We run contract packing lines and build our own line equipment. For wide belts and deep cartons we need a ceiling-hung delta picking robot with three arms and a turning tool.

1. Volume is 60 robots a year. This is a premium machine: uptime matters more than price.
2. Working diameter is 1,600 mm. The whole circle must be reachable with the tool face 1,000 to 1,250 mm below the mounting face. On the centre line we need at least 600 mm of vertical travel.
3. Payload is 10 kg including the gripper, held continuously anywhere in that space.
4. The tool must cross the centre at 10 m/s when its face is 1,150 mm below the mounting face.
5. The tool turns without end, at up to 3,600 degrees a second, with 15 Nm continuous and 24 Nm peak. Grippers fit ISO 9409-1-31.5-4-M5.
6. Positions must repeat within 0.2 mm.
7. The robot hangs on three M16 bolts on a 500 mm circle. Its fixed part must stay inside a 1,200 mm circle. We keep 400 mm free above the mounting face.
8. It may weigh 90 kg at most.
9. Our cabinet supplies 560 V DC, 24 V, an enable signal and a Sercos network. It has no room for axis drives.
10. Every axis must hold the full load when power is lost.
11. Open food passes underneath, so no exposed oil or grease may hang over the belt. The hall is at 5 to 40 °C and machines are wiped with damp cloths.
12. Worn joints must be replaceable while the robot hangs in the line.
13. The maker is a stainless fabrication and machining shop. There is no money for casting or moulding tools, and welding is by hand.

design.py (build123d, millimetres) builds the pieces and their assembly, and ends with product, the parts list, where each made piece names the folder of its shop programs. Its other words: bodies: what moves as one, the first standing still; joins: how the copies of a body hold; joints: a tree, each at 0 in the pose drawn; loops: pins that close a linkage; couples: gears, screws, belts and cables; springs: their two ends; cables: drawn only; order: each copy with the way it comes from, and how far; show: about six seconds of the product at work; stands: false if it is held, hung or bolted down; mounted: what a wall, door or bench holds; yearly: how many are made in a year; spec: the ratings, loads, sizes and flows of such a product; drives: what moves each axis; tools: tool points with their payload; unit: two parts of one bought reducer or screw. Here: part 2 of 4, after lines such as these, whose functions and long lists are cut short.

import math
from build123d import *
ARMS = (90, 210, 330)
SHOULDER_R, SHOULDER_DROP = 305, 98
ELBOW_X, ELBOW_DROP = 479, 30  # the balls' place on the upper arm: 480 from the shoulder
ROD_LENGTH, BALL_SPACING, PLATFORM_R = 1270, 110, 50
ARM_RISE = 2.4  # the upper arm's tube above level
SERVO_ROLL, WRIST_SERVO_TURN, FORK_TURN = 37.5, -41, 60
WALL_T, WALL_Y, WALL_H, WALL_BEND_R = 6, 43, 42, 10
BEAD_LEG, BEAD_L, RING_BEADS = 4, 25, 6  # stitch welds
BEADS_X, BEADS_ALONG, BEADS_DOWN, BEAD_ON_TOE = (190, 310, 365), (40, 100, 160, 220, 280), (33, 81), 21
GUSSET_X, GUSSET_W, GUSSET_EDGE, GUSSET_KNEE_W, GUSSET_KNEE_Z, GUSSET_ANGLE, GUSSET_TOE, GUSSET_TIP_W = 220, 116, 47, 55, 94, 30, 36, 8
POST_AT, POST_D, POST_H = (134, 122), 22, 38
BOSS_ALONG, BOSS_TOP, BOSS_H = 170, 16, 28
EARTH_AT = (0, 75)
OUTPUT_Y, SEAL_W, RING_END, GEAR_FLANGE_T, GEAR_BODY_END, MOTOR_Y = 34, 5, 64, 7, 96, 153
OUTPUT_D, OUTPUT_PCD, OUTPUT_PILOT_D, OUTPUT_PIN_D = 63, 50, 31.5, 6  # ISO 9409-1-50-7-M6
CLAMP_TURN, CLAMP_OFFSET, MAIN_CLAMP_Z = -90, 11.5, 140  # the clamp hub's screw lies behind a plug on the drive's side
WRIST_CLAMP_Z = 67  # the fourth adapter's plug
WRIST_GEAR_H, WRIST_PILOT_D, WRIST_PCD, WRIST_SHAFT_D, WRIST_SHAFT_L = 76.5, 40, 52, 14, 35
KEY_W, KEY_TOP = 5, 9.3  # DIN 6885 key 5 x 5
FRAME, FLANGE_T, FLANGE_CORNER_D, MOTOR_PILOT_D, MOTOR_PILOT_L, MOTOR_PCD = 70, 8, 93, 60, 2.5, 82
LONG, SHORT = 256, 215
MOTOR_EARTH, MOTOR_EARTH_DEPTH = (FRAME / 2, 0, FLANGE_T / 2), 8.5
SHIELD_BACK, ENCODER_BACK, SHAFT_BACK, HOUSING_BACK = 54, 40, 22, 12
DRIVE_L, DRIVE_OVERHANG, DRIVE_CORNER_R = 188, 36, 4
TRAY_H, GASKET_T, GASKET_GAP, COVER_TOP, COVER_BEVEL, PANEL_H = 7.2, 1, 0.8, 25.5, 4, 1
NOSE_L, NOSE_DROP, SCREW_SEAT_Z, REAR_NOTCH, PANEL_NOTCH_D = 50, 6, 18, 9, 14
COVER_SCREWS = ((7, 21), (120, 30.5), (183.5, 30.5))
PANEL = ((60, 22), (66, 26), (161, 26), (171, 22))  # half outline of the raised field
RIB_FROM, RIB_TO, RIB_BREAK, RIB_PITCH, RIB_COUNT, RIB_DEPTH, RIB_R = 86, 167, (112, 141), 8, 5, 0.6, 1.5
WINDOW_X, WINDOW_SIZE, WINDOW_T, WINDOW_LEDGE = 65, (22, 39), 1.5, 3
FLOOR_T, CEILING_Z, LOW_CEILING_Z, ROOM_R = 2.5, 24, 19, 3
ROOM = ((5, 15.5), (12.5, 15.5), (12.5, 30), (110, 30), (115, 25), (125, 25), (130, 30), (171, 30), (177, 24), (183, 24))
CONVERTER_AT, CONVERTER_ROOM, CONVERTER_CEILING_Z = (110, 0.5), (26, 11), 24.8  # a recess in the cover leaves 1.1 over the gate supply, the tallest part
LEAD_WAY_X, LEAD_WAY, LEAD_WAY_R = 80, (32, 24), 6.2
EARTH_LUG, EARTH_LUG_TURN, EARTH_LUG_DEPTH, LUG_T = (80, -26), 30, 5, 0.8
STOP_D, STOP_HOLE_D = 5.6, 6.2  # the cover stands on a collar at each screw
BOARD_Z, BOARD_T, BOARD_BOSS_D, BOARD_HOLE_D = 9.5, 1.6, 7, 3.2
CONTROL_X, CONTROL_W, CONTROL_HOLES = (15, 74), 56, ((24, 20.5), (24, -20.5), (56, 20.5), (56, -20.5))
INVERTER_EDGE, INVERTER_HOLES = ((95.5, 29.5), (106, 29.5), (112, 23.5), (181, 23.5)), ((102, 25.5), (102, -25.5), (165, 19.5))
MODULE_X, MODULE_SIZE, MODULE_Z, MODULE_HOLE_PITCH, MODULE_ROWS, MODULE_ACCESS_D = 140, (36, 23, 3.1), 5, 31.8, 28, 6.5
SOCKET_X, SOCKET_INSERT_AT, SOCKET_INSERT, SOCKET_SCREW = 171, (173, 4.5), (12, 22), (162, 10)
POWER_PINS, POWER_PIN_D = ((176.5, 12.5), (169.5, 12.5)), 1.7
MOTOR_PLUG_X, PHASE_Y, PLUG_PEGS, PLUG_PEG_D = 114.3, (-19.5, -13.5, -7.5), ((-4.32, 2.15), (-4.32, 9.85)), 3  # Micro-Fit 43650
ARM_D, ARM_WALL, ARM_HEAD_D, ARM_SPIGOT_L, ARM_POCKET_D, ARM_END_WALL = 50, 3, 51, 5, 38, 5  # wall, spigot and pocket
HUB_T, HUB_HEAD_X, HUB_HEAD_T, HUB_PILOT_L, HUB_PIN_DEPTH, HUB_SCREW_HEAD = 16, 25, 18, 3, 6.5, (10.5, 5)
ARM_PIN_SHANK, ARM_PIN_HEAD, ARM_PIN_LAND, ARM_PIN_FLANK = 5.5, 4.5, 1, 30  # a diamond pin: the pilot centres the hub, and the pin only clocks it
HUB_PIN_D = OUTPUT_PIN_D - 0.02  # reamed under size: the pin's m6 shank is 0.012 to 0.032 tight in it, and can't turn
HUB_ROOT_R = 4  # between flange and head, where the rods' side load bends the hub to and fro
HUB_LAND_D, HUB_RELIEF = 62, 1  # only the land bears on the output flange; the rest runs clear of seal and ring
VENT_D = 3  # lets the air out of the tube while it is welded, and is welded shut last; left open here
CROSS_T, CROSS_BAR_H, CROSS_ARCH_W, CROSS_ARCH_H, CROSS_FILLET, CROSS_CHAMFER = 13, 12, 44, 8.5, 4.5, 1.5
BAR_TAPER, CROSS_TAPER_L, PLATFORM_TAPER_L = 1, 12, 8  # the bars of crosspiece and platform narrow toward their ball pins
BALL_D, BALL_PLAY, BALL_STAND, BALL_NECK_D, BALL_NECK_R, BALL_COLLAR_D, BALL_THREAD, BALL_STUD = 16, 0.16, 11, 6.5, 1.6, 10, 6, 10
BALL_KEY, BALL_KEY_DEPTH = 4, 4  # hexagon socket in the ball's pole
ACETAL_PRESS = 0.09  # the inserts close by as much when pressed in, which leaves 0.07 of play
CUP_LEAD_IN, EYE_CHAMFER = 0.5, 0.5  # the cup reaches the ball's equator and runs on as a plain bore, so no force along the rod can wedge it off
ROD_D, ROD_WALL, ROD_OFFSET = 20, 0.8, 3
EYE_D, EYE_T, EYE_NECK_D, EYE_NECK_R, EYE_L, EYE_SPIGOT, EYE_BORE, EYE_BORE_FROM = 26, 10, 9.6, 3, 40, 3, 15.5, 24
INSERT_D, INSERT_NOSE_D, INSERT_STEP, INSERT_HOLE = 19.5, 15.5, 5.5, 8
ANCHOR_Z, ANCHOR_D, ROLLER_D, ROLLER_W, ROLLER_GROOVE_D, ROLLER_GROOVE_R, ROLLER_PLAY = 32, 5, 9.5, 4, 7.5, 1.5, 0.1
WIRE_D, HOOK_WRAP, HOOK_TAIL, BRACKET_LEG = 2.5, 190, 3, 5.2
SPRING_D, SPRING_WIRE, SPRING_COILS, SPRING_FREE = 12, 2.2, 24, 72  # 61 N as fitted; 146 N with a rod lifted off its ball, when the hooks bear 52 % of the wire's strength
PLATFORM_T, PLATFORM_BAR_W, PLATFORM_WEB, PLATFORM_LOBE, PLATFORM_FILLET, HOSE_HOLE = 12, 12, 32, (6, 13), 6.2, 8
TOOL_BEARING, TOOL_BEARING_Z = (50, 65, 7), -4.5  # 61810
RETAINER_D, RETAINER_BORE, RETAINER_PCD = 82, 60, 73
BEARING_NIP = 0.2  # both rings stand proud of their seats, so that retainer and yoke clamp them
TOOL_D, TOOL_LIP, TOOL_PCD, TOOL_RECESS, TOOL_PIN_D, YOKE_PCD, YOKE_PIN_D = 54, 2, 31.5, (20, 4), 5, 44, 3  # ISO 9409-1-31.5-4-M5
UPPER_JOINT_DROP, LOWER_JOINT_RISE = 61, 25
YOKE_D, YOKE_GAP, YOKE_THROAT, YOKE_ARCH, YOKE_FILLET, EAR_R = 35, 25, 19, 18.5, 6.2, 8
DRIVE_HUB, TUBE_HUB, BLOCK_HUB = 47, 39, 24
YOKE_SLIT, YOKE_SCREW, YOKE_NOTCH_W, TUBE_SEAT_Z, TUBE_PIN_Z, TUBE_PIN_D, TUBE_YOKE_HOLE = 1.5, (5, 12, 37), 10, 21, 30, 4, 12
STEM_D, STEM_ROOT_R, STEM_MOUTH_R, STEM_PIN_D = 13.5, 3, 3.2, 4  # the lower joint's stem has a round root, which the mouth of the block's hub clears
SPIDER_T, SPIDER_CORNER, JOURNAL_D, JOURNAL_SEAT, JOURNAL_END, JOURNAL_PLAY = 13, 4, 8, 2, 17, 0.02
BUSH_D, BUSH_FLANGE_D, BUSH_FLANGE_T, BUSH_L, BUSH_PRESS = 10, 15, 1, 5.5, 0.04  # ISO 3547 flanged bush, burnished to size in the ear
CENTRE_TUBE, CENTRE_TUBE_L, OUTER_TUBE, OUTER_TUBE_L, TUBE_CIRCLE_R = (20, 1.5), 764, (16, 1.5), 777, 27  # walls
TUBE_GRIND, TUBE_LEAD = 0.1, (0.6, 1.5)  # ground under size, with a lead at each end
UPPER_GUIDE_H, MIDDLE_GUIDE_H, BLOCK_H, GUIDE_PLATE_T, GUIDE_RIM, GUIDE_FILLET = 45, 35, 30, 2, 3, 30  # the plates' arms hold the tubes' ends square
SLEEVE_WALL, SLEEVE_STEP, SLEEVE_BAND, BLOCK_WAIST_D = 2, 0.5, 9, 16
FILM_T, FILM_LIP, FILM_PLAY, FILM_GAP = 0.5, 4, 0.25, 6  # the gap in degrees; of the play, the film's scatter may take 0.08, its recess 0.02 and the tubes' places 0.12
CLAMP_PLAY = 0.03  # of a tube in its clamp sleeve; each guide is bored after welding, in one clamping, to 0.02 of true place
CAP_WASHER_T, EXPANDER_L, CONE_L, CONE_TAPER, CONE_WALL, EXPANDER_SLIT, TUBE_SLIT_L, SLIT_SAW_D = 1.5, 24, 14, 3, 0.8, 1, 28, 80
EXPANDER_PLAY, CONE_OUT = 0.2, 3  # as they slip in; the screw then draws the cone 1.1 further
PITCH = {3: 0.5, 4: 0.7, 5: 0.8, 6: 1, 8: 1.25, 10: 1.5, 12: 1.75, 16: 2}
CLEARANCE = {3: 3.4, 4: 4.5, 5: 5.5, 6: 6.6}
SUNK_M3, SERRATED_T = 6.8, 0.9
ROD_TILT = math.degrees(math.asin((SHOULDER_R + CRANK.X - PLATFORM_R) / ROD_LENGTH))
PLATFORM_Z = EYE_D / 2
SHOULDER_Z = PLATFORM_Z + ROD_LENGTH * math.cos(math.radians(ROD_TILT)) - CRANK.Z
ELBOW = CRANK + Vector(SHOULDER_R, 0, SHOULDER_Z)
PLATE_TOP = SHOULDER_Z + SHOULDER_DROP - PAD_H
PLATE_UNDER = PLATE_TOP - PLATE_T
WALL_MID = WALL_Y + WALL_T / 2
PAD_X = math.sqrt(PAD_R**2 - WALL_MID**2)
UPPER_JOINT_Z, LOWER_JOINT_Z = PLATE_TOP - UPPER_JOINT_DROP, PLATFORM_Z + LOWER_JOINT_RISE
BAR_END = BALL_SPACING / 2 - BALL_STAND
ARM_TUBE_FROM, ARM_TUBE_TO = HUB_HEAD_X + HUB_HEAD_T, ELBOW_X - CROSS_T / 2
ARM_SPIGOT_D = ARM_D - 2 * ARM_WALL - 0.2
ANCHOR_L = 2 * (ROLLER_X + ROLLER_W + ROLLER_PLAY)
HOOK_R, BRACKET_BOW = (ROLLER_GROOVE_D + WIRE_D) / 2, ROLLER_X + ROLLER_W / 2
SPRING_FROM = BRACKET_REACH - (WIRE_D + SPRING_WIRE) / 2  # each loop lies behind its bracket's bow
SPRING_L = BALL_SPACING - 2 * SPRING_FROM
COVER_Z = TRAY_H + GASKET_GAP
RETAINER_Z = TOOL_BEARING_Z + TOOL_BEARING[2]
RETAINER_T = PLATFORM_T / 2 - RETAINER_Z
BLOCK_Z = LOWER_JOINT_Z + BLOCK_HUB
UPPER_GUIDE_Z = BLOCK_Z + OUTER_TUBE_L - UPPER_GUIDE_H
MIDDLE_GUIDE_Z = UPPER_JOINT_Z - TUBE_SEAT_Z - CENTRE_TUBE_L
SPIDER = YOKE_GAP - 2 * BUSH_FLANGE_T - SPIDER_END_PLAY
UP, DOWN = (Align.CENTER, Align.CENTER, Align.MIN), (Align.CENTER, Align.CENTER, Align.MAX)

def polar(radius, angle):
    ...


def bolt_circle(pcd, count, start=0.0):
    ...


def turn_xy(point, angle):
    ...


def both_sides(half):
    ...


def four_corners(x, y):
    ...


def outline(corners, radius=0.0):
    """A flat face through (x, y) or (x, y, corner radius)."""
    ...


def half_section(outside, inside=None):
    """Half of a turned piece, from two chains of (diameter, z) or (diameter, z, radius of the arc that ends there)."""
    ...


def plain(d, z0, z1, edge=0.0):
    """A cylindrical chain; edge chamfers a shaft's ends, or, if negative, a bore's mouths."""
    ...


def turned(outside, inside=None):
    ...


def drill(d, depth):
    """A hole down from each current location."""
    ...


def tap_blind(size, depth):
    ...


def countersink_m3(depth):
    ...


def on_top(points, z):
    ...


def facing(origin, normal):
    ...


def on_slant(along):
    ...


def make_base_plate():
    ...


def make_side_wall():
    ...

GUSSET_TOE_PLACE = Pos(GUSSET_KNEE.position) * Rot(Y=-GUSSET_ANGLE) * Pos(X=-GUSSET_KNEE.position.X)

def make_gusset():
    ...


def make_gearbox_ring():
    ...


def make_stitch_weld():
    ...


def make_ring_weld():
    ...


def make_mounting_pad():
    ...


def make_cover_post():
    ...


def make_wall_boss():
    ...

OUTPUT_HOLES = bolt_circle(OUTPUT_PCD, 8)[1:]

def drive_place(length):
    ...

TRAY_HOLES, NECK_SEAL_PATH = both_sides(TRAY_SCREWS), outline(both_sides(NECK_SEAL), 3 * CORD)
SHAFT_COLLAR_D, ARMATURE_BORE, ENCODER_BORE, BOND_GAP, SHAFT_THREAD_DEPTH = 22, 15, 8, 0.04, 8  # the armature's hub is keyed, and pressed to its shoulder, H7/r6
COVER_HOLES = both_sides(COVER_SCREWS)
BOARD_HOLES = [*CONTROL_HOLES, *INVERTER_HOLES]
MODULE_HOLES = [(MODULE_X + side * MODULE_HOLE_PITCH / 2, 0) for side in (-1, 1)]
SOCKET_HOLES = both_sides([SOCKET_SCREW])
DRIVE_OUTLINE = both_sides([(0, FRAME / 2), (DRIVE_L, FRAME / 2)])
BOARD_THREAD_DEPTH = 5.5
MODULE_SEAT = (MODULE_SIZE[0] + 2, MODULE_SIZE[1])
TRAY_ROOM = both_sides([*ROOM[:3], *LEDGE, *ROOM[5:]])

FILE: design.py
def make_drive_tray():
    with BuildPart() as tray:
        extrude(outline(DRIVE_OUTLINE, DRIVE_CORNER_R), TRAY_H)
        extrude(Pos(Z=FLOOR_T) * outline(TRAY_ROOM, ROOM_R), TRAY_H, mode=Mode.SUBTRACT)
        with Locations(*BOARD_HOLES):
            Cylinder(BOARD_BOSS_D / 2, BOARD_Z, align=UP)
        with BuildSketch():
            with Locations((MODULE_X, 0)):
                RectangleRounded(*MODULE_SEAT, 2)
        extrude(amount=MODULE_Z)
        with BuildSketch():
            with Locations((LEAD_WAY_X, 0)):
                RectangleRounded(*LEAD_WAY, LEAD_WAY_R)
            with Locations(SOCKET_INSERT_AT):
                RectangleRounded(*SOCKET_INSERT, ROOM_R)
        extrude(amount=FLOOR_T, mode=Mode.SUBTRACT)
        with on_top(BOARD_HOLES, BOARD_Z):
            tap_blind(3, BOARD_THREAD_DEPTH)
        with on_top([EARTH_LUG], TRAY_H):
            tap_blind(3, EARTH_LUG_DEPTH)
        with on_top([*COVER_HOLES, *MODULE_HOLES], TRAY_H):
            drill(3, TRAY_H)
        with on_top(TRAY_HOLES, FLOOR_T):
            drill(CLEARANCE[4], FLOOR_T)
        with on_top(SOCKET_HOLES, FLOOR_T):
            drill(CLEARANCE[3], FLOOR_T)
    return tray.part


def make_cover_gasket():
    with BuildPart() as gasket:
        extrude(outline(DRIVE_OUTLINE, DRIVE_CORNER_R) - outline(both_sides(ROOM), ROOM_R), GASKET_T)
        with on_top(COVER_HOLES, GASKET_T):
            drill(STOP_HOLE_D, GASKET_T)
    return gasket.part


def make_ring_lug():
    with BuildPart() as lug:
        with BuildSketch():
            Circle(3)
            Rectangle(9, 2.4, align=(Align.MIN, Align.CENTER))
            Circle(1.6, mode=Mode.SUBTRACT)
        extrude(amount=LUG_T)
        with Locations((7, 0, 1.7)):
            Cylinder(1.6, 4, rotation=(0, 90, 0))
    return lug.part


RIB_Y = [RIB_PITCH * (k - (RIB_COUNT - 1) / 2) for k in range(RIB_COUNT)]
GROOVES = [(x0, x1, y) for y in RIB_Y for x0, x1 in ([(RIB_FROM, RIB_TO)] if abs(y) == RIB_Y[-1] else [(RIB_FROM, RIB_BREAK[0]), (RIB_BREAK[1], RIB_TO)])]
NOSE_R = (NOSE_L**2 + NOSE_DROP**2) / (2 * NOSE_DROP)
PANEL_OUTLINE = outline(both_sides(PANEL), 2) - [Pos(x, y) * Circle(PANEL_NOTCH_D / 2) for x, y in both_sides(COVER_SCREWS[1:2])]
PANEL_TOP, COVER_HEAD_D = COVER_TOP + PANEL_H, 6.5
WINDOW_OPENING = tuple(size - 2 * WINDOW_LEDGE for size in WINDOW_SIZE)
HIGH_ROOM = both_sides([(NOSE_L - 2, ROOM[2][1]), *ROOM[3:]])


def make_drive_cover():
    room = both_sides(ROOM)
    with BuildPart() as cover:
        extrude(Pos(Z=COVER_Z) * outline(DRIVE_OUTLINE, DRIVE_CORNER_R), COVER_TOP - COVER_Z)
        for side in (1, -1):
            bevel = [(side * (FRAME / 2 - COVER_BEVEL), COVER_TOP), (side * FRAME / 2, COVER_TOP), (side * FRAME / 2, COVER_TOP - COVER_BEVEL)]
            extrude(Plane.YZ * outline(bevel), DRIVE_L, mode=Mode.SUBTRACT)
        with BuildSketch(Plane.XZ):
            with BuildLine():
                nose = RadiusArc((0, COVER_TOP - NOSE_DROP), (NOSE_L, COVER_TOP), NOSE_R)
                Polyline(nose @ 1, (NOSE_L, PANEL_TOP), (0, PANEL_TOP), nose @ 0)
            make_face()
        extrude(amount=FRAME, both=True, mode=Mode.SUBTRACT)
        extrude(Pos(Z=COVER_TOP) * PANEL_OUTLINE, PANEL_H)
        for x0, x1, y in GROOVES:
            with BuildSketch(Plane.XY.offset(PANEL_TOP - RIB_DEPTH + RIB_R)):
                with Locations(((x0 + x1) / 2, y)):
                    SlotCenterToCenter(x1 - x0, 2 * RIB_R)
                    Rectangle(DRIVE_L, FRAME, align=(Align.CENTER, Align.MIN), mode=Mode.INTERSECT)
            revolve(axis=Axis((0, y, PANEL_TOP - RIB_DEPTH + RIB_R), (1, 0, 0)), mode=Mode.SUBTRACT)
        extrude(outline(room, ROOM_R), LOW_CEILING_Z, mode=Mode.SUBTRACT)
        extrude(outline(HIGH_ROOM, ROOM_R), CEILING_Z, mode=Mode.SUBTRACT)
        with BuildSketch():
            with Locations(CONVERTER_AT):
                RectangleRounded(*CONVERTER_ROOM, ROOM_R)
        extrude(amount=CONVERTER_CEILING_Z, mode=Mode.SUBTRACT)
        for size, depth in ((WINDOW_SIZE, WINDOW_T), (WINDOW_OPENING, PANEL_TOP - COVER_Z)):
            with BuildSketch(Plane.XY.offset(PANEL_TOP)):
                with Locations((WINDOW_X, 0)):
                    RectangleRounded(*size, ROOM_R)
            extrude(amount=-depth, mode=Mode.SUBTRACT)
        with on_top(COVER_HOLES, TRAY_H):
            Cylinder(STOP_D / 2, GASKET_GAP, align=UP)
        with on_top(COVER_HOLES, PANEL_TOP):
            drill(CLEARANCE[3], PANEL_TOP)
            drill(COVER_HEAD_D, PANEL_TOP - SCREW_SEAT_Z)
        with BuildSketch(Plane.XY.offset(SCREW_SEAT_Z)):
            with Locations(*DRIVE_OUTLINE[1:3]):
                RectangleRounded(2 * REAR_NOTCH, 2 * REAR_NOTCH, DRIVE_CORNER_R)
        extrude(amount=PANEL_TOP, mode=Mode.SUBTRACT)
    return cover.part


def make_status_window():
    with BuildPart() as window:
        with BuildSketch():
            RectangleRounded(WINDOW_SIZE[0] - 0.4, WINDOW_SIZE[1] - 0.4, ROOM_R)
        extrude(amount=WINDOW_T)
    return window.part


CONTROL_OUTLINE, INVERTER_OUTLINE = outline(both_sides([(x, CONTROL_W / 2) for x in CONTROL_X]), ROOM_R), outline(both_sides(INVERTER_EDGE), ROOM_R)


def make_control_board():
    with BuildPart() as board:
        extrude(CONTROL_OUTLINE, BOARD_T)
        with on_top(CONTROL_HOLES, BOARD_T):
            drill(BOARD_HOLE_D, BOARD_T)
    return board.part


def make_inverter_board():
    with BuildPart() as board:
        extrude(INVERTER_OUTLINE, BOARD_T)
        with on_top(INVERTER_HOLES, BOARD_T):
            drill(BOARD_HOLE_D, BOARD_T)
        with on_top(MODULE_HOLES, BOARD_T):
            drill(MODULE_ACCESS_D, BOARD_T)
        with on_top(POWER_PINS, BOARD_T):
            drill(POWER_PIN_D, BOARD_T)
        with Locations((MOTOR_PLUG_X, PHASE_Y[0])), on_top(PLUG_PEGS, BOARD_T):
            drill(PLUG_PEG_D, BOARD_T)
    return board.part


def make_power_module():
    length, width, height = MODULE_SIZE
    with BuildPart() as module:
        with Locations((MODULE_X, 0, MODULE_Z)):
            Box(length, width, height, align=UP)
        with on_top([(MODULE_X, side * (width + MODULE_ROWS + 0.6) / 4) for side in (1, -1)], MODULE_Z + height - 1):
            Box(length - 4, (MODULE_ROWS + 0.6 - width) / 2, 0.6, align=UP)
        with on_top([(MODULE_X, side * MODULE_ROWS / 2) for side in (1, -1)], BOARD_Z):
            Box(length - 4, 0.6, BOARD_Z - MODULE_Z - height + 1, align=DOWN)  # the two rows of pins
        with on_top(MODULE_HOLES, MODULE_Z + height):
            drill(BOARD_HOLE_D, height)
    return module.part


def make_hybrid_socket():
    with BuildPart() as socket:
        with Locations((SOCKET_X, 3.5, 0)):
            Box(24, 37, 35, align=DOWN)
        with Locations((SOCKET_X - 3, 3.5, 0)):
            Box(34, 37, 2.5, align=DOWN)  # its sealing flange, which also shuts the module's rear screw hole
        with BuildSketch():
            with Locations(SOCKET_INSERT_AT):
                RectangleRounded(SOCKET_INSERT[0] - 0.4, SOCKET_INSERT[1] - 0.4, ROOM_R)
        extrude(amount=BOARD_Z)
        # the mouth, with its keyed contact chambers
        with BuildSketch(Plane.XZ.offset(15)):
            with Locations((SOCKET_X, -20)):
                RectangleRounded(21, 26, 3)
        extrude(amount=5)
        with BuildSketch(Plane.XZ.offset(20)):
            with Locations((SOCKET_X, -24)):
                with GridLocations(6.2, 7, 3, 2):
                    Rectangle(5, 5.8)
            with Locations((SOCKET_X, -13)):
                RectangleRounded(12, 7, 2)
        extrude(amount=-14, mode=Mode.SUBTRACT)
        # the locking lever: two cheeks and the grip between them
        for side in (1, -1):
            extrude(Plane.YZ.offset(SOCKET_X + side * 13) * outline([(-17, -9), (-11, -7), (-2, -20), (18, -35), (18, -39), (-2, -39), (-20, -30), (-19, -24), (-10, -25)], 1), 1, both=True)
        with Locations((SOCKET_X, 8, -37)):
            Box(25, 20, 5, align=DOWN)
        with on_top(SOCKET_HOLES, 0):
            drill(3, 7)
    return socket.part


# ======== Upper arm: x along its tube, from the shoulder axis
HUB_FACE, HUB_BACK = OUTPUT_Y - HUB_T, OUTPUT_Y - HUB_RELIEF
ARM_POCKET_DEPTH = ARM_SPIGOT_L + CROSS_T - ARM_END_WALL


def arm_spigot(x, way):
    """The spigot that centres the tube."""
    with Locations(facing((x, 0, 0), (way, 0, 0))):
        add(turned([(ARM_SPIGOT_D, 0), (ARM_SPIGOT_D, ARM_SPIGOT_L - 0.5), (ARM_SPIGOT_D - 1, ARM_SPIGOT_L)]))


def make_arm_hub():
    head = ARM_HEAD_D / 2
    touch = math.degrees(math.atan2(head, HUB_HEAD_X) + math.acos(OUTPUT_D / 2 / math.hypot(HUB_HEAD_X, head)))
    with BuildPart() as hub:
        with BuildSketch(Plane.XZ.offset(-HUB_BACK)):
            Circle(OUTPUT_D / 2)
            add(outline(both_sides([polar(OUTPUT_D / 2, touch), (HUB_HEAD_X, head), (ARM_TUBE_FROM, head)])))
        extrude(amount=HUB_BACK - HUB_FACE)
        with BuildSketch(Plane.YZ.offset(HUB_HEAD_X)):
            Circle(head)
            Rectangle(HUB_BACK, ARM_HEAD_D, align=(Align.MIN, Align.CENTER))
        extrude(amount=HUB_HEAD_T)
        fillet(hub.edges().filter_by(Axis.Z).sort_by_distance((HUB_HEAD_X, HUB_FACE, 0))[0], HUB_ROOT_R)
        arm_spigot(ARM_TUBE_FROM, 1)
        with Locations(facing((0, OUTPUT_Y, 0), (0, 1, 0))):
            Cylinder(HUB_LAND_D / 2, HUB_RELIEF, align=DOWN)
            add(turned([(OUTPUT_PILOT_D - 0.03, 0), (OUTPUT_PILOT_D - 0.03, HUB_PILOT_L - 0.5), (OUTPUT_PILOT_D - 1.03, HUB_PILOT_L)]))  # ISO 9409-1-50 pilot
        with Locations(*[facing((x, HUB_FACE - HUB_ROOT_R, z), (0, -1, 0)) for x, z in OUTPUT_HOLES]):
            drill(CLEARANCE[6], HUB_ROOT_R + HUB_T)
            drill(HUB_SCREW_HEAD[0], HUB_ROOT_R + HUB_SCREW_HEAD[1])
        with Locations(facing((OUTPUT_PCD / 2, OUTPUT_Y, 0), (0, 1, 0))):
            drill(HUB_PIN_D, HUB_PIN_DEPTH)
        with Locations(facing((ARM_TUBE_FROM + ARM_SPIGOT_L, 0, 0), (1, 0, 0))):
            drill(VENT_D, HUB_HEAD_T + ARM_SPIGOT_L)
    return hub.part


def make_arm_pin():
    """The shank, below z = 0, is pressed into the hub with the head's two lands square to the line from pin to pilot."""
    shank, head = OUTPUT_PIN_D + 0.01, OUTPUT_PIN_D - 0.02
    waist = ARM_PIN_LAND / 2 + head / 2 * math.tan(math.radians(ARM_PIN_FLANK))
    with BuildPart() as pin:
        revolve(half_section([(shank - 1, -ARM_PIN_SHANK), *plain(shank, 0.5 - ARM_PIN_SHANK, 0), *plain(head, 0, ARM_PIN_HEAD - 0.8), (head - 1.6, ARM_PIN_HEAD)]), Axis.Z)
        for side in (1, -1):
            relief = outline([(side * waist, 0), *both_sides([(side * ARM_PIN_LAND / 2, head / 2), (side * head, head / 2)])])
            extrude(relief, ARM_PIN_HEAD, mode=Mode.SUBTRACT)
    return pin.part


def make_tube(d, wall, length):
    return turned(plain(d, 0, length), plain(d - 2 * wall, 0, length))


def make_arm_tube():
    return make_tube(ARM_D, ARM_WALL, ARM_TUBE_TO - ARM_TUBE_FROM)


BALL_HOLE_DEPTH = BALL_STUD + 1.5 * PITCH[BALL_THREAD]


def make_crosspiece():
    top, bottom = CROSS_BAR_H / 2 - ELBOW_DROP, -CROSS_BAR_H / 2 - ELBOW_DROP
    waist, knee = ARM_HEAD_D / 2 - 2, BAR_END - CROSS_TAPER_L
    half = [(waist, 0), (waist, top), (knee, top), (BAR_END, top - BAR_TAPER), (BAR_END, bottom + BAR_TAPER), (knee, bottom)]
    with BuildPart() as cross:
        with BuildSketch(Plane.YZ.offset(-CROSS_T / 2)) as shape:
            Circle(ARM_HEAD_D / 2)
            add(outline([*half, *((-y, z) for y, z in reversed(half))]))
            fillet([v for v in shape.vertices() if abs(abs(v.X) - waist) < 0.01], CROSS_FILLET)
            with BuildLine():
                arch = ThreePointArc((-CROSS_ARCH_W / 2, bottom), (0, bottom + CROSS_ARCH_H), (CROSS_ARCH_W / 2, bottom))
                Line(arch @ 1, arch @ 0)
            make_face(mode=Mode.SUBTRACT)
        extrude(amount=CROSS_T)
        chamfer(cross.faces().sort_by(Axis.X)[-1].edges(), CROSS_CHAMFER)
        arm_spigot(-CROSS_T / 2, -1)
        with Locations(facing((-CROSS_T / 2 - ARM_SPIGOT_L, 0, 0), (-1, 0, 0))):
            drill(ARM_POCKET_D, ARM_POCKET_DEPTH)
        with Locations(*[facing((0, side * BAR_END, -ELBOW_DROP), (0, side, 0)) for side in (1, -1)]):
            tap_blind(BALL_THREAD, BALL_HOLE_DEPTH)
    return cross.part


# ======== Ball joints and rods
def neck_between(ball_d, neck_d, neck_r):
    """Where a neck's groove has its centre (r, z), and where it touches the ball (diameter, z)."""
    r, reach = neck_d / 2 + neck_r, ball_d / 2 + neck_r
    z = math.sqrt(reach**2 - r**2)
    return (r, z), (r * ball_d / reach, z * ball_d / 2 / reach)


def stud_profile(size, z0, z1):
    """A thread from its tip at z0 to the relief at its shoulder, z1."""
    core, relief = size - 1.4 * PITCH[size], 2 * PITCH[size]
    return [(core, z0), (size, z0 + 0.7 * PITCH[size]), (size, z1 - relief), (core, z1 - relief), (core, z1)]


BALL_POLE = 7.6
(_neck_r, _neck_z), _on_ball = neck_between(BALL_D, BALL_NECK_D, BALL_NECK_R)
BALL_STUD_SIDE = [*stud_profile(BALL_THREAD, -BALL_STAND - BALL_STUD, -BALL_STAND), (BALL_COLLAR_D, -BALL_STAND)]
BALL_HEAD_SIDE = [(BALL_COLLAR_D, -_neck_z - BALL_NECK_R), (2 * _neck_r, -_neck_z - BALL_NECK_R), (_on_ball[0], -_on_ball[1], BALL_NECK_R),
                  (2 * math.sqrt(BALL_D**2 / 4 - BALL_POLE**2), BALL_POLE, -BALL_D / 2)]


def hexagon_socket(key, depth, z):
    """A broached socket in the top face at z, over its pilot hole."""
    with Locations((0, 0, z)):
        drill(key, depth + 1)
    extrude(Pos(Z=z) * outline(bolt_circle(key / math.cos(math.pi / 6), 6)), -depth, mode=Mode.SUBTRACT)


def make_ball_pin():
    with BuildPart() as pin:
        revolve(half_section(BALL_STUD_SIDE + BALL_HEAD_SIDE), Axis.Z)
        hexagon_socket(BALL_KEY, BALL_KEY_DEPTH, BALL_POLE)
    return pin.part


(_neck_r, EYE_NECK_Z), _on_ball = neck_between(EYE_D, EYE_NECK_D, EYE_NECK_R)
_cone = (_neck_r - EYE_NECK_R / math.sqrt(2), EYE_NECK_Z + EYE_NECK_R / math.sqrt(2))
EYE_SPIGOT_D = ROD_D - 2 * ROD_WALL - 0.1
EYE_HEAD = [(0, -EYE_D / 2), (EYE_D, 0, -EYE_D / 2), (*_on_ball, -EYE_D / 2), (2 * _cone[0], _cone[1], EYE_NECK_R), (ROD_D, _cone[1] + ROD_D / 2 - _cone[0])]
EYE_SHANK = [(ROD_D, EYE_L), (EYE_SPIGOT_D, EYE_L), (EYE_SPIGOT_D, EYE_L + EYE_SPIGOT - 0.4), (EYE_SPIGOT_D - 0.8, EYE_L + EYE_SPIGOT)]
INSERT_SEAT = EYE_T / 2 - ROD_OFFSET + INSERT_STEP

def make_socket_eye():
    """z along the tube; the ball's centre lies ROD_OFFSET toward -y, on the open side."""
    with BuildPart() as eye:
        revolve(half_section(EYE_HEAD + EYE_SHANK), Axis.Z)
        with Locations(*[(0, side * (EYE_T + EYE_D) / 2, EYE_NECK_Z) for side in (1, -1)]):
            Box(2 * EYE_D, EYE_D, 2 * EYE_D, align=DOWN, mode=Mode.SUBTRACT)
        with Locations(facing((0, -EYE_T / 2, 0), (0, -1, 0))):
            drill(INSERT_D, INSERT_SEAT)
            drill(INSERT_NOSE_D, EYE_T)
            Cone(INSERT_D / 2, INSERT_D / 2 + EYE_CHAMFER, EYE_CHAMFER, align=DOWN, mode=Mode.SUBTRACT)
        with Locations((0, 0, EYE_L + EYE_SPIGOT)):
            drill(EYE_BORE, EYE_L + EYE_SPIGOT - EYE_BORE_FROM)
        with Locations(facing((ROD_D / 2, -ROD_OFFSET, ANCHOR_Z), (1, 0, 0))):
            drill(ANCHOR_D, ROD_D)
    return eye.part


def make_rod_tube():
    return make_tube(ROD_D, ROD_WALL, ROD_LENGTH - 2 * EYE_L)


_cup = BALL_D + BALL_PLAY
INSERT_FACE = ROD_OFFSET - EYE_T / 2
INSERT_OUTSIDE = [(INSERT_D + ACETAL_PRESS, INSERT_FACE), (INSERT_D + ACETAL_PRESS, INSERT_STEP - 0.5), (INSERT_D - 0.6, INSERT_STEP), (INSERT_NOSE_D - 0.2, INSERT_STEP),
                  (INSERT_NOSE_D - 0.2, BALL_POLE)]
INSERT_INSIDE = [(_cup + 2 * CUP_LEAD_IN, INSERT_FACE), *plain(_cup, INSERT_FACE + CUP_LEAD_IN, 0), (INSERT_HOLE, math.sqrt(_cup**2 - INSERT_HOLE**2) / 2, -_cup / 2), (INSERT_HOLE, BALL_POLE)]


def make_socket_insert():
    return turned(INSERT_OUTSIDE, INSERT_INSIDE)


ANCHOR_PROFILE, ANCHOR_THREAD_DEPTH = plain(ANCHOR_D + 0.03, -ANCHOR_L / 2, ANCHOR_L / 2, 0.3), 7


def make_anchor_bolt():
    with BuildPart() as bolt:
        revolve(half_section(ANCHOR_PROFILE), Axis.Z)
        with Locations(*[facing((0, 0, side * ANCHOR_L / 2), (0, 0, side)) for side in (1, -1)]):
            tap_blind(3, ANCHOR_THREAD_DEPTH)
    return bolt.part


_half = math.sqrt(ROLLER_GROOVE_R**2 - (ROLLER_GROOVE_R - (ROLLER_D - ROLLER_GROOVE_D) / 2) ** 2)
ROLLER_OUTSIDE = [(ROLLER_D, 0), (ROLLER_D, ROLLER_W / 2 - _half), (ROLLER_D, ROLLER_W / 2 + _half, ROLLER_GROOVE_R), (ROLLER_D, ROLLER_W)]
ROLLER_BORE = ANCHOR_D + 0.1


def make_roller():
    return turned(ROLLER_OUTSIDE, plain(ROLLER_BORE, 0, ROLLER_W))


HOOK_END = Vector(0, 0, HOOK_R).rotate(Axis.X, -HOOK_WRAP)
HOOK_WAY = Vector(0, 1, 0).rotate(Axis.X, -HOOK_WRAP)


def make_spring_bracket():
    """A wire bow whose two hooks lie round the x axis."""
    with BuildPart() as bracket:
        with BuildLine() as path:
            ThreePointArc((BRACKET_BOW, -BRACKET_LEG, HOOK_R), (0, -BRACKET_LEG - BRACKET_BOW, HOOK_R), (-BRACKET_BOW, -BRACKET_LEG, HOOK_R))
            for x in (BRACKET_BOW, -BRACKET_BOW):
                end = HOOK_END + (x, 0, 0)
                Line((x, -BRACKET_LEG, HOOK_R), (x, 0, HOOK_R))
                ThreePointArc((x, 0, HOOK_R), (x, HOOK_R, 0), end)
                Line(end, end + HOOK_WAY * HOOK_TAIL)
        wire = path.wire()
        with BuildSketch(Plane(origin=wire @ 0, z_dir=wire % 0)):
            Circle(WIRE_D / 2)
        sweep(path=wire)
    return bracket.part


def make_spring():
    with BuildPart() as spring:
        add(make_tube(SPRING_D, SPRING_WIRE, SPRING_L))
        with Locations((0, 0, 0), (0, 0, SPRING_L)):
            Box(2 * WIRE_D, SPRING_D, SPRING_D, mode=Mode.SUBTRACT)
    return spring.part


# ======== Platform
_outer, _inner = PLATFORM_R + PLATFORM_BAR_W / 2, PLATFORM_R - PLATFORM_BAR_W / 2
_side = [(_outer + PLATFORM_LOBE[0], PLATFORM_LOBE[1], PLATFORM_FILLET), (_outer, sum(PLATFORM_LOBE), PLATFORM_FILLET), (_outer, BAR_END, 0.5), (_inner, BAR_END, 0.5),
         (_inner, PLATFORM_WEB, PLATFORM_FILLET)]
PLATFORM_OUTLINE = [turn_xy(corner, arm) for arm in ARMS for corner in [*((x, -y, r) for x, y, r in reversed(_side)), *_side]]
PLATFORM_STUDS = [(turn_xy((PLATFORM_R, side * BAR_END, 0), arm), turn_xy((0, side, 0), arm)) for arm in ARMS for side in (1, -1)]
HOSE_HOLES = [polar(PLATFORM_R + 2, arm) for arm in ARMS]  # reamed: a two-pin gauge in one of them and in the tool's pin hole zeroes the fourth axis
RETAINER_HOLES, YOKE_HOLES, YOKE_PINS = bolt_circle(RETAINER_PCD, 6), bolt_circle(YOKE_PCD, 6, 30), bolt_circle(YOKE_PCD, 2)
TOOL_HOLES = bolt_circle(TOOL_PCD, 4, 45)


def make_platform():
    top = PLATFORM_T / 2
    with BuildPart() as platform:
        extrude(outline(PLATFORM_OUTLINE), top, both=True)
        for side, face in four_corners(1, 1):
            wedge = outline([(side * (BAR_END - PLATFORM_TAPER_L), face * top), (side * BAR_END, face * top), (side * BAR_END, face * (top - BAR_TAPER))])
            for arm in ARMS:
                extrude(Rot(Z=arm) * (Plane.YZ.offset(PLATFORM_R) * wedge), PLATFORM_BAR_W, both=True, mode=Mode.SUBTRACT)
        with Locations((0, 0, top)):
            drill(RETAINER_D + 0.2, RETAINER_T + BEARING_NIP)
            drill(TOOL_BEARING[1], top - TOOL_BEARING_Z)
            drill(RETAINER_BORE, PLATFORM_T)
        with on_top(RETAINER_HOLES, top):
            drill(3, PLATFORM_T)
        with on_top(HOSE_HOLES, top):
            drill(HOSE_HOLE, PLATFORM_T)
        with Locations(*[facing(*stud) for stud in PLATFORM_STUDS]):
            tap_blind(BALL_THREAD, BALL_HOLE_DEPTH)
    return platform.part


RETAINER_OUTSIDE, RETAINER_INSIDE = plain(RETAINER_D, 0, RETAINER_T), plain(RETAINER_BORE, 0, RETAINER_T)


def make_bearing_retainer():
    with BuildPart() as retainer:
        revolve(half_section(RETAINER_OUTSIDE, RETAINER_INSIDE), Axis.Z)
        with on_top(RETAINER_HOLES, RETAINER_T):
            countersink_m3(RETAINER_T)
    return retainer.part


TOOL_FACE, TOOL_TOP = TOOL_BEARING_Z - TOOL_LIP, RETAINER_Z - BEARING_NIP
TOOL_OUTSIDE = [(TOOL_D - 1, TOOL_FACE), (TOOL_D, TOOL_FACE + 0.5), (TOOL_D, TOOL_BEARING_Z), (TOOL_BEARING[0] + 0.01, TOOL_BEARING_Z),
                (TOOL_BEARING[0] + 0.01, TOOL_TOP - 0.5), (TOOL_BEARING[0] - 1, TOOL_TOP)]
TOOL_INSIDE = [(TOOL_RECESS[0] + 1, TOOL_FACE), (TOOL_RECESS[0], TOOL_FACE + 0.5), (TOOL_RECESS[0], TOOL_FACE + TOOL_RECESS[1]), (16, TOOL_FACE + TOOL_RECESS[1]), (16, TOOL_TOP)]


def make_tool_flange():
    height = TOOL_TOP - TOOL_FACE
    with BuildPart() as flange:
        revolve(half_section(TOOL_OUTSIDE, TOOL_INSIDE), Axis.Z)
        for points, d in ((TOOL_HOLES, 5), ([(0, TOOL_PCD / 2)], TOOL_PIN_D), (YOKE_HOLES, 3), (YOKE_PINS, YOKE_PIN_D)):
            with on_top(points, TOOL_TOP):
                drill(d, height)
    return flange.part


# ======== Universal joints: a yoke's pins lie on x, its hub toward +z
def cut_fork():
    reach, rise = TOOL_D, -2 * EAR_R
    slot = [(-YOKE_GAP / 2, rise), (-YOKE_GAP / 2, YOKE_ARCH, YOKE_FILLET), (YOKE_GAP / 2, YOKE_ARCH, YOKE_FILLET), (YOKE_GAP / 2, rise)]
    extrude(Plane.XZ.offset(-reach) * outline(slot), 2 * reach, mode=Mode.SUBTRACT)
    with BuildSketch(Plane.YZ.offset(-reach)) as flanks:
        with BuildLine():
            for side in (1, -1):
                FilletPolyline((side * EAR_R, 0), (side * EAR_R, YOKE_THROAT), (side * reach, YOKE_THROAT), radius=YOKE_FILLET)
            Polyline((reach, YOKE_THROAT), (reach, rise), (-reach, rise), (-reach, YOKE_THROAT))
            ThreePointArc((-EAR_R, 0), (0, -EAR_R), (EAR_R, 0))
        make_face()
    extrude(flanks.sketch, 2 * reach, dir=(1, 0, 0), mode=Mode.SUBTRACT)
    with Locations(facing((reach, 0, 0), (1, 0, 0))):
        drill(BUSH_D, 2 * reach)


EAR_TIPS = [(YOKE_D - 3, -EAR_R - 0.5), (YOKE_D, -4.5)]  # tapered, to swing under the other yoke's arch


def yoke_profile(top):
    return [*EAR_TIPS, (YOKE_D, top - 1), (YOKE_D - 2, top)]


DRIVE_YOKE_OUTSIDE, TUBE_YOKE_OUTSIDE = yoke_profile(DRIVE_HUB), yoke_profile(TUBE_HUB)
BLOCK_YOKE_OUTSIDE = [*yoke_profile(BLOCK_HUB), (STEM_D - BOND_GAP + 2 * STEM_ROOT_R, BLOCK_HUB), (STEM_D - BOND_GAP, BLOCK_HUB + STEM_ROOT_R, STEM_ROOT_R),
                      (STEM_D - BOND_GAP, BLOCK_HUB + BLOCK_H - 0.5), (STEM_D - 1, BLOCK_HUB + BLOCK_H)]
FLANGE_YOKE_END = LOWER_JOINT_RISE - RETAINER_Z
FLANGE_YOKE_OUTSIDE = [*EAR_TIPS, (YOKE_D, YOKE_THROAT), *plain(TOOL_D, YOKE_THROAT, FLANGE_YOKE_END)]
STEM_PIN_Z = BLOCK_H / 2


def make_drive_yoke():
    seat, y, z = YOKE_SCREW
    with BuildPart() as yoke:
        revolve(half_section(DRIVE_YOKE_OUTSIDE, [(0, -EAR_R - 0.5), (0, YOKE_ARCH - 1), *plain(WRIST_SHAFT_D, YOKE_ARCH - 1, DRIVE_HUB - 0.5), (WRIST_SHAFT_D + 1, DRIVE_HUB)]), Axis.Z)
        cut_fork()
        with Locations((0, -KEY_TOP / 2, DRIVE_HUB)):
            Box(KEY_W, KEY_TOP, DRIVE_HUB, align=DOWN, mode=Mode.SUBTRACT)
        with Locations((0, YOKE_D / 2, DRIVE_HUB)):
            Box(YOKE_SLIT, YOKE_D, DRIVE_HUB, align=DOWN, mode=Mode.SUBTRACT)
        with Locations(facing((YOKE_D / 2, y, z), (1, 0, 0))):
            drill(5, YOKE_D)
            drill(CLEARANCE[5], YOKE_D / 2)
        with BuildSketch(Plane.YZ.offset(seat)):
            with Locations((y + YOKE_D / 2, z)):
                SlotCenterToCenter(YOKE_D, YOKE_NOTCH_W)
        extrude(amount=YOKE_D, mode=Mode.SUBTRACT)
    return yoke.part


TUBE_YOKE_INSIDE = [(TUBE_YOKE_HOLE, YOKE_ARCH - 1), (TUBE_YOKE_HOLE, TUBE_SEAT_Z), *plain(CENTRE_TUBE[0], TUBE_SEAT_Z, TUBE_HUB - 0.5), (CENTRE_TUBE[0] + 1, TUBE_HUB)]


def make_tube_yoke():
    with BuildPart() as yoke:
        revolve(half_section(TUBE_YOKE_OUTSIDE, [(0, -EAR_R - 0.5), (0, YOKE_ARCH - 1), *TUBE_YOKE_INSIDE]), Axis.Z)
        cut_fork()
        with Locations(facing((YOKE_D / 2, 0, TUBE_PIN_Z), (1, 0, 0))):
            drill(TUBE_PIN_D, YOKE_D)
    return yoke.part


def make_block_yoke():
    with BuildPart() as yoke:
        revolve(half_section(BLOCK_YOKE_OUTSIDE), Axis.Z)
        cut_fork()
        with Locations(facing((STEM_D / 2, 0, BLOCK_HUB + STEM_PIN_Z), (1, 0, 0))):
            drill(STEM_PIN_D, STEM_D)
    return yoke.part


def make_flange_yoke():
    with BuildPart() as yoke:
        revolve(half_section(FLANGE_YOKE_OUTSIDE), Axis.Z)
        cut_fork()
        with Locations(*[facing((x, y, YOKE_THROAT), (0, 0, -1)) for x, y in YOKE_HOLES]):
            countersink_m3(RETAINER_T)
        with on_top(YOKE_PINS, FLANGE_YOKE_END):
            drill(YOKE_PIN_D + 0.02, RETAINER_T)
    return yoke.part


SPIDER_FACES = bolt_circle(SPIDER, 4)


def make_joint_cross():
    with BuildPart() as cross:
        with BuildSketch() as square:
            Rectangle(SPIDER, SPIDER)
            chamfer(square.vertices(), SPIDER_CORNER)
        extrude(amount=SPIDER_T / 2, both=True)
        with Locations(*[facing((x, y, 0), (x, y, 0)) for x, y in SPIDER_FACES]):
            drill(JOURNAL_D, JOURNAL_SEAT)
            drill(5, SPIDER / 2)
    return cross.part


JOURNAL_FROM, JOURNAL_TIP, JOURNAL_KEY = SPIDER / 2 - JOURNAL_SEAT, 3, 3
JOURNAL_RUN_D = JOURNAL_D - JOURNAL_PLAY


def journal_profile(spare=0.0):
    """One diameter is pilot in the cross's seat and journal; spare is what grinding takes off."""
    return [*stud_profile(5, JOURNAL_TIP, JOURNAL_FROM), *plain(JOURNAL_RUN_D + spare, JOURNAL_FROM, JOURNAL_END, 0.3 + spare / 2)]


def make_joint_pin():
    with BuildPart() as pin:
        revolve(half_section(journal_profile()), Axis.Z)
        hexagon_socket(JOURNAL_KEY, JOURNAL_KEY, JOURNAL_END)
    return pin.part


BUSH_FROM = YOKE_GAP / 2 - BUSH_FLANGE_T


def make_joint_bush():
    end = BUSH_FROM + BUSH_L
    return turned([*plain(BUSH_FLANGE_D, BUSH_FROM, YOKE_GAP / 2), *plain(BUSH_D + BUSH_PRESS, YOKE_GAP / 2, end - 0.6), (BUSH_D - 0.4, end)], plain(JOURNAL_D, BUSH_FROM, end, -0.3))


# ======== Telescope
# The wrist's torque goes from the middle guide to the block in two ways: it bends the outer tubes below that guide, and it turns the upper guide,
# which twists all three between their cone clamps. Drawn in, the first way carries nearly all; drawn out, the second.
OUTER_TUBES = bolt_circle(2 * TUBE_CIRCLE_R, 3)
CENTRE_PIN_Z = CENTRE_TUBE_L - (TUBE_PIN_Z - TUBE_SEAT_Z)


def ground(tube):
    return tube[0] - TUBE_GRIND


def ground_profile(tube, length):
    tip = ground(tube) - TUBE_LEAD[0]
    return [(tip, 0), *plain(ground(tube), TUBE_LEAD[1], length - TUBE_LEAD[1]), (tip, length)]


def ground_tube(tube, length):
    revolve(half_section(ground_profile(tube, length), plain(tube[0] - 2 * tube[1], 0, length)), Axis.Z)


def slit_end(z, out):
    with Locations((0, 0, z + out * (SLIT_SAW_D / 2 - TUBE_SLIT_L))):
        Cylinder(SLIT_SAW_D / 2, EXPANDER_SLIT, rotation=(0, 90, 0), mode=Mode.SUBTRACT)


def make_centre_tube():
    with BuildPart() as tube:
        ground_tube(CENTRE_TUBE, CENTRE_TUBE_L)
        slit_end(0, -1)
        with Locations(facing((CENTRE_TUBE[0] / 2, 0, CENTRE_PIN_Z), (1, 0, 0))):
            drill(TUBE_PIN_D, CENTRE_TUBE[0])
    return tube.part


def make_outer_tube():
    with BuildPart() as tube:
        ground_tube(OUTER_TUBE, OUTER_TUBE_L)
        slit_end(0, -1)
        slit_end(OUTER_TUBE_L, 1)
    return tube.part


def sleeve_spigot(tube):
    return tube[0] + 2 * (SLEEVE_WALL - SLEEVE_STEP)


def make_guide_plate():
    seats = [((0, 0), sleeve_spigot(CENTRE_TUBE)), *((at, sleeve_spigot(OUTER_TUBE)) for at in OUTER_TUBES)]
    with BuildPart() as plate:
        with BuildSketch() as shape:
            with PolarLocations(TUBE_CIRCLE_R / 2, len(OUTER_TUBES)):
                SlotCenterToCenter(TUBE_CIRCLE_R, sleeve_spigot(OUTER_TUBE) + 2 * GUIDE_RIM)
            fillet(shape.vertices().sort_by_distance((0, 0, 0))[:len(OUTER_TUBES)], GUIDE_FILLET)
        extrude(amount=GUIDE_PLATE_T)
        for at, d in seats:
            with on_top([at], GUIDE_PLATE_T):
                drill(d + 0.1, GUIDE_PLATE_T)
    return plate.part


def sleeve_outside(tube, height, middle=()):
    spigot, body = sleeve_spigot(tube), tube[0] + 2 * SLEEVE_WALL
    return [*plain(spigot, 0, GUIDE_PLATE_T), (body, GUIDE_PLATE_T), *middle, (body, height - GUIDE_PLATE_T), *plain(spigot, height - GUIDE_PLATE_T, height)]


def clamp_sleeve_profile(tube, height):
    return sleeve_outside(tube, height), plain(ground(tube) + CLAMP_PLAY, 0, height, -0.3)


def slide_sleeve_profile(tube, height):
    """With a band round its middle, and a recess between two lips that keeps the film."""
    body, lip, recess = tube[0] + 2 * SLEEVE_WALL, tube[0] + 0.6, ground(tube) + FILM_PLAY + 2 * FILM_T
    low, high = (height - SLEEVE_BAND) / 2, (height + SLEEVE_BAND) / 2
    return (sleeve_outside(tube, height, [(body, low), *plain(body + 2, low, high), (body, high)]),
            [(lip + 0.6, 0), *plain(lip, 0.3, FILM_LIP), *plain(recess, FILM_LIP, height - FILM_LIP), *plain(lip, height - FILM_LIP, height - 0.3), (lip + 0.6, height)])


def make_upper_clamp_sleeve():
    return turned(*clamp_sleeve_profile(OUTER_TUBE, UPPER_GUIDE_H))


def make_lower_clamp_sleeve():
    return turned(*clamp_sleeve_profile(OUTER_TUBE, BLOCK_H))


def make_centre_clamp_sleeve():
    return turned(*clamp_sleeve_profile(CENTRE_TUBE, MIDDLE_GUIDE_H))


def make_outer_slide_sleeve():
    return turned(*slide_sleeve_profile(OUTER_TUBE, MIDDLE_GUIDE_H))


def make_centre_slide_sleeve():
    return turned(*slide_sleeve_profile(CENTRE_TUBE, UPPER_GUIDE_H))


_body, _collar = CENTRE_TUBE[0] + 2 * SLEEVE_WALL, GUIDE_PLATE_T + 1.5
BLOCK_HUB_OUTSIDE = sleeve_outside(CENTRE_TUBE, BLOCK_H, [(_body, _collar), *plain(BLOCK_WAIST_D, _collar, BLOCK_H - _collar), (_body, BLOCK_H - _collar)])
BLOCK_HUB_INSIDE = [(STEM_D + 2 * STEM_MOUTH_R, 0), (STEM_D, STEM_MOUTH_R, STEM_MOUTH_R), (STEM_D, BLOCK_H - 0.3), (STEM_D + 0.6, BLOCK_H)]


def make_block_hub():
    with BuildPart() as hub:
        revolve(half_section(BLOCK_HUB_OUTSIDE, BLOCK_HUB_INSIDE), Axis.Z)
        with Locations(facing((BLOCK_WAIST_D / 2, 0, STEM_PIN_Z), (1, 0, 0))):
            drill(STEM_PIN_D, BLOCK_WAIST_D)
    return hub.part


def film_width(height):
    return height - 2 * FILM_LIP - 0.4


def make_film(tube, height):
    """A strip rolled into an open ring; its gap lies on +x."""
    with BuildPart() as film:
        with BuildSketch(Plane.XZ.rotated((0, 0, FILM_GAP / 2))):
            with Locations(((ground(tube) + FILM_PLAY + FILM_T) / 2, height / 2)):
                Rectangle(FILM_T, film_width(height))
        revolve(axis=Axis.Z, revolution_arc=360 - FILM_GAP)
    return film.part


def make_outer_film():
    return make_film(OUTER_TUBE, MIDDLE_GUIDE_H)


def make_centre_film():
    return make_film(CENTRE_TUBE, UPPER_GUIDE_H)


# A cone clamp: the screw draws the cone into the slit expander, which spreads the tube's slit end against its sleeve. z runs into the tube.
def expander_d(tube):
    return tube[0] - 2 * tube[1] - EXPANDER_PLAY


def expander_profile(tube):
    mouth = expander_d(tube) - 2 * CONE_WALL
    return (plain(expander_d(tube), 0, EXPANDER_L, 0.3),
            [*plain(CLEARANCE[6], 0, EXPANDER_L - CONE_L), (mouth - CONE_TAPER, EXPANDER_L - CONE_L), (mouth, EXPANDER_L)])


def cone_profile(tube):
    foot = expander_d(tube) - 2 * CONE_WALL + CONE_OUT * CONE_TAPER / CONE_L
    return [(foot - CONE_TAPER, EXPANDER_L + CONE_OUT - CONE_L), (foot, EXPANDER_L + CONE_OUT)]


def make_expander(tube):
    with BuildPart() as expander:
        revolve(half_section(*expander_profile(tube)), Axis.Z)
        with Locations((tube[0] / 2, 0, 0)):
            Box(tube[0], EXPANDER_SLIT, EXPANDER_L, align=UP, mode=Mode.SUBTRACT)
    return expander.part


def make_cone(tube):
    outside = cone_profile(tube)
    return turned(outside, plain(6, outside[0][1], outside[1][1]))


def end_washer_profile(tube):
    return plain(sleeve_spigot(tube) - 0.5, -CAP_WASHER_T, 0), plain(CLEARANCE[6], -CAP_WASHER_T, 0)


def make_small_expander():
    return make_expander(OUTER_TUBE)


def make_large_expander():
    return make_expander(CENTRE_TUBE)


def make_small_cone():
    return make_cone(OUTER_TUBE)


def make_large_cone():
    return make_cone(CENTRE_TUBE)


def make_small_end_washer():
    return turned(*end_washer_profile(OUTER_TUBE))


def make_large_end_washer():
    return turned(*end_washer_profile(CENTRE_TUBE))


# ======== Standard parts
def make_screw(size, length, head, key, socket_z, socket_depth):
    with BuildPart() as screw:
        revolve(half_section([(0.76 * size, -length), (size, 0.12 * size - length), *head]), Axis.Z)
        extrude(Pos(Z=socket_z) * outline(bolt_circle(key / math.cos(math.pi / 6), 6)), -socket_depth, mode=Mode.SUBTRACT)
    return screw.part


def make_cap_screw(size, length):  # ISO 4762
    d, key = {3: (5.5, 2.5), 4: (7, 3), 5: (8.5, 4), 6: (10, 5)}[size]
    return make_screw(size, length, [(size, 0), (d, 0), (d, 0.9 * size), (0.9 * d, size)], key, size, 0.55 * size)


def make_button_screw(size, length):  # ISO 7380
    d, key = {3: (5.7, 2), 4: (7.6, 2.5), 6: (10.5, 4)}[size]
    high = 0.55 * size
    return make_screw(size, length, [(size, 0), (d, 0), (d, 0.15 * high), (1.25 * key, high, -0.55 * d)], key, high, 0.6 * high)


def make_flanged_screw(length):  # ISO 7380-2 M3
    return make_screw(3, length, [(3, 0), (6.9, 0), (6.9, 0.7), (5.2, 0.7), (2.5, 1.65, -2.9)], 2, 1.65, 1)


def make_sunk_screw(length):  # ISO 10642 M3
    return make_screw(3, length, [(3, -1.86), (6.72, 0)], 2, 0, 1.3)


def make_set_screw(size, length):  # ISO 4026
    return make_screw(size, length, [(size, 0)], size / 2, 0, 0.39 * min(length, size))


def make_washer(bore, d, thickness):
    return turned(plain(d, 0, thickness), plain(bore, 0, thickness))


def make_dowel(d, length):  # ISO 2338
    return turned(plain(d, 0, length, 0.1 * d))


def make_nut_m6():  # ISO 4032
    with BuildPart() as nut:
        with BuildSketch():
            RegularPolygon(5, 6, major_radius=False)
        extrude(amount=5.2)
        revolve(half_section(plain(11.6, 0, 5.2, 0.8), plain(6, 0, 5.2)), Axis.Z, mode=Mode.INTERSECT)
    return nut.part


def make_o_ring(bore, cord):
    with BuildPart() as ring:
        Torus((bore + cord) / 2, cord / 2)
    return ring.part


def make_inner_ring(bore, d, width):
    return make_washer(bore, bore + 0.32 * (d - bore), width)


def make_outer_ring(bore, d, width):
    """With the balls and the seals, which lie a little below its faces."""
    inner, land = bore + 0.32 * (d - bore) + 0.06, d - 0.3 * (d - bore)
    return turned(plain(d, 0, width), [(land, 0), (land, 0.3), (inner, 0.3), (inner, width - 0.3), (land, width - 0.3), (land, width)])


# ======== Places
FLIP, ALONG_X, ALONG_Y = Rot(X=180), Rot(Y=90), Rot(X=-90)
SIDES = (1, -1)
arm_frames = [Rot(Z=arm) for arm in ARMS]
under_plate = [frame * Pos(Z=PLATE_UNDER) for frame in arm_frames]
shoulders = [frame * Pos(SHOULDER_R, 0, SHOULDER_Z) for frame in arm_frames]
gearboxes = [shoulder * ALONG_Y * Rot(Z=180 + SERVO_ROLL) for shoulder in shoulders]
arms = [shoulder * Rot(Y=-ARM_RISE) for shoulder in shoulders]
wrist = Pos(Z=PLATE_TOP) * Rot(Z=WRIST_SERVO_TURN)
earth = Pos(*EARTH_AT, PLATE_UNDER) * FLIP
gussets = [frame * Pos(GUSSET_X, WALL_Y + WALL_T) for frame in under_plate]
# Each wall's seams, as rows of stitch welds: under the plate on both sides of both runs, and down the gusset
_runs = [[Pos(x, WALL_MID) for x in BEADS_X], [on_slant(along) for along in BEADS_ALONG]]
_down_gusset = [*(Pos(Z=-z) for z in BEADS_DOWN), GUSSET_TOE_PLACE * Pos(Z=-BEAD_ON_TOE)]
seams = [[*([frame * at * Rot(Z=90 * side) * Pos(X=WALL_T / 2) * ALONG_Y for at in run] for run in _runs for side in SIDES),
          [gusset * at * Pos(X=-WALL_T / 2) * Rot(Z=90) for at in _down_gusset]] for frame, gusset in zip(under_plate, gussets)]
stitches = [at for wall in seams for row in wall for at in row]

LENGTHS = (LONG, LONG, LONG, SHORT)
servos = [*(gearbox * Pos(Z=MOTOR_Y) for gearbox in gearboxes), wrist * Pos(Z=WRIST_GEAR_H)]
backs = [servo * Pos(Z=length) for servo, length in zip(servos, LENGTHS)]
shields = [back * Pos(Z=-SHIELD_BACK) for back in backs]
drives = [servo * drive_place(length) for servo, length in zip(servos, LENGTHS)]
adapters = [frame * Rot(Z=CLAMP_TURN) for frame in (*gearboxes, wrist)]
clamps = [adapter * Pos(CLAMP_OFFSET, 0, z) * ALONG_Y for adapter, z in zip(adapters, (*3 * [MAIN_CLAMP_Z], WRIST_CLAMP_Z))]
motor_earths, lugs = [servo * Pos(*MOTOR_EARTH) * ALONG_X for servo in servos], [drive * Pos(*EARTH_LUG, TRAY_H) * Rot(Z=EARTH_LUG_TURN) for drive in drives]

# A ball's frame: z along its rod toward the other ball, y away from the other rod of the pair. Order: arm, side, (elbow, platform).
_down = Vector(0, 0, -1).rotate(Axis.Y, ROD_TILT)
balls = [frame * Plane(origin=at + Vector(0, side * BALL_SPACING / 2, 0), x_dir=Vector(0, side, 0).cross(way), z_dir=way).location
         for frame in arm_frames for side in SIDES for at, way in ((ELBOW, _down), (Vector(PLATFORM_R, 0, PLATFORM_Z), -_down))]
anchors = [ball * Pos(Z=ANCHOR_Z) for ball in balls]
BRIDGES = [(4 * arm + end, 4 * arm + end + 2) for arm in range(3) for end in (0, 1)]  # the two balls that each spring draws together
springs = [anchors[first] * Pos(Y=-SPRING_FROM) * Rot(X=90) * Rot(Z=90) for first, _ in BRIDGES]

platform = Pos(Z=PLATFORM_Z)
tool = platform * Rot(Z=FORK_TURN)
joint_centres = [Pos(Z=z) * Rot(Z=FORK_TURN) for z in (UPPER_JOINT_Z, LOWER_JOINT_Z)]
yokes = [joint_centres[0], joint_centres[0] * Rot(Z=90) * FLIP, joint_centres[1] * Rot(Z=90), joint_centres[1] * FLIP]
ears = [yoke * Rot(Y=90 * side) for yoke in yokes for side in SIDES]
guides = [Pos(Z=z) for z in (UPPER_GUIDE_Z, MIDDLE_GUIDE_Z, BLOCK_Z)]
GUIDE_HEIGHTS = (UPPER_GUIDE_H, MIDDLE_GUIDE_H, BLOCK_H)
tube_ends = [*(Pos(x, y, BLOCK_Z + OUTER_TUBE_L) * FLIP for x, y in OUTER_TUBES), *(Pos(x, y, BLOCK_Z) for x, y in OUTER_TUBES), guides[1]]
across = Rot(Z=FORK_TURN + 90)


def at_points(frames, points, z=0.0, turn=Location()):
    return [frame * Pos(x, y, z) * turn for frame in frames for x, y in points]


def copies(piece, places, shift=Location()):
    return [place * shift * piece for place in places]


if __name__ == "__main__":
    m3x6, m3x8, m3x12, m4x10 = make_button_screw(3, 6), make_button_screw(3, 8), make_cap_screw(3, 12), make_button_screw(4, 10)
    sunk, m3x16, m5x16 = make_sunk_screw(8), make_cap_screw(3, 16), make_cap_screw(5, 16)
    serrated_m3, serrated_m4 = make_washer(3.2, 6, SERRATED_T), make_washer(4.3, 8, SERRATED_T)
    gear_face = RING_END + GEAR_FLANGE_T
    assembly = Compound(children=[
        Pos(Z=PLATE_UNDER) * make_base_plate(),  # Base plate-1
        *copies(make_mounting_pad(), under_plate, Pos(PAD_X, WALL_MID)),  # Mounting pad
        *copies(make_side_wall(), under_plate),  # Side wall
        *copies(make_gusset(), gussets),  # Gusset
        *copies(make_cover_post(), under_plate, Pos(*POST_AT) * FLIP),  # Cover post
        *copies(make_wall_boss(), under_plate, on_slant(BOSS_ALONG) * Pos(Z=-BOSS_TOP) * FLIP),  # Wall boss
        *copies(make_gearbox_ring(), gearboxes),  # Gearbox ring
        *copies(make_stitch_weld(), stitches),  # Stitch weld
        *copies(make_ring_weld(), [gearbox * Rot(Z=360 * k / RING_BEADS) for gearbox in gearboxes for k in range(RING_BEADS)]),  # Ring weld
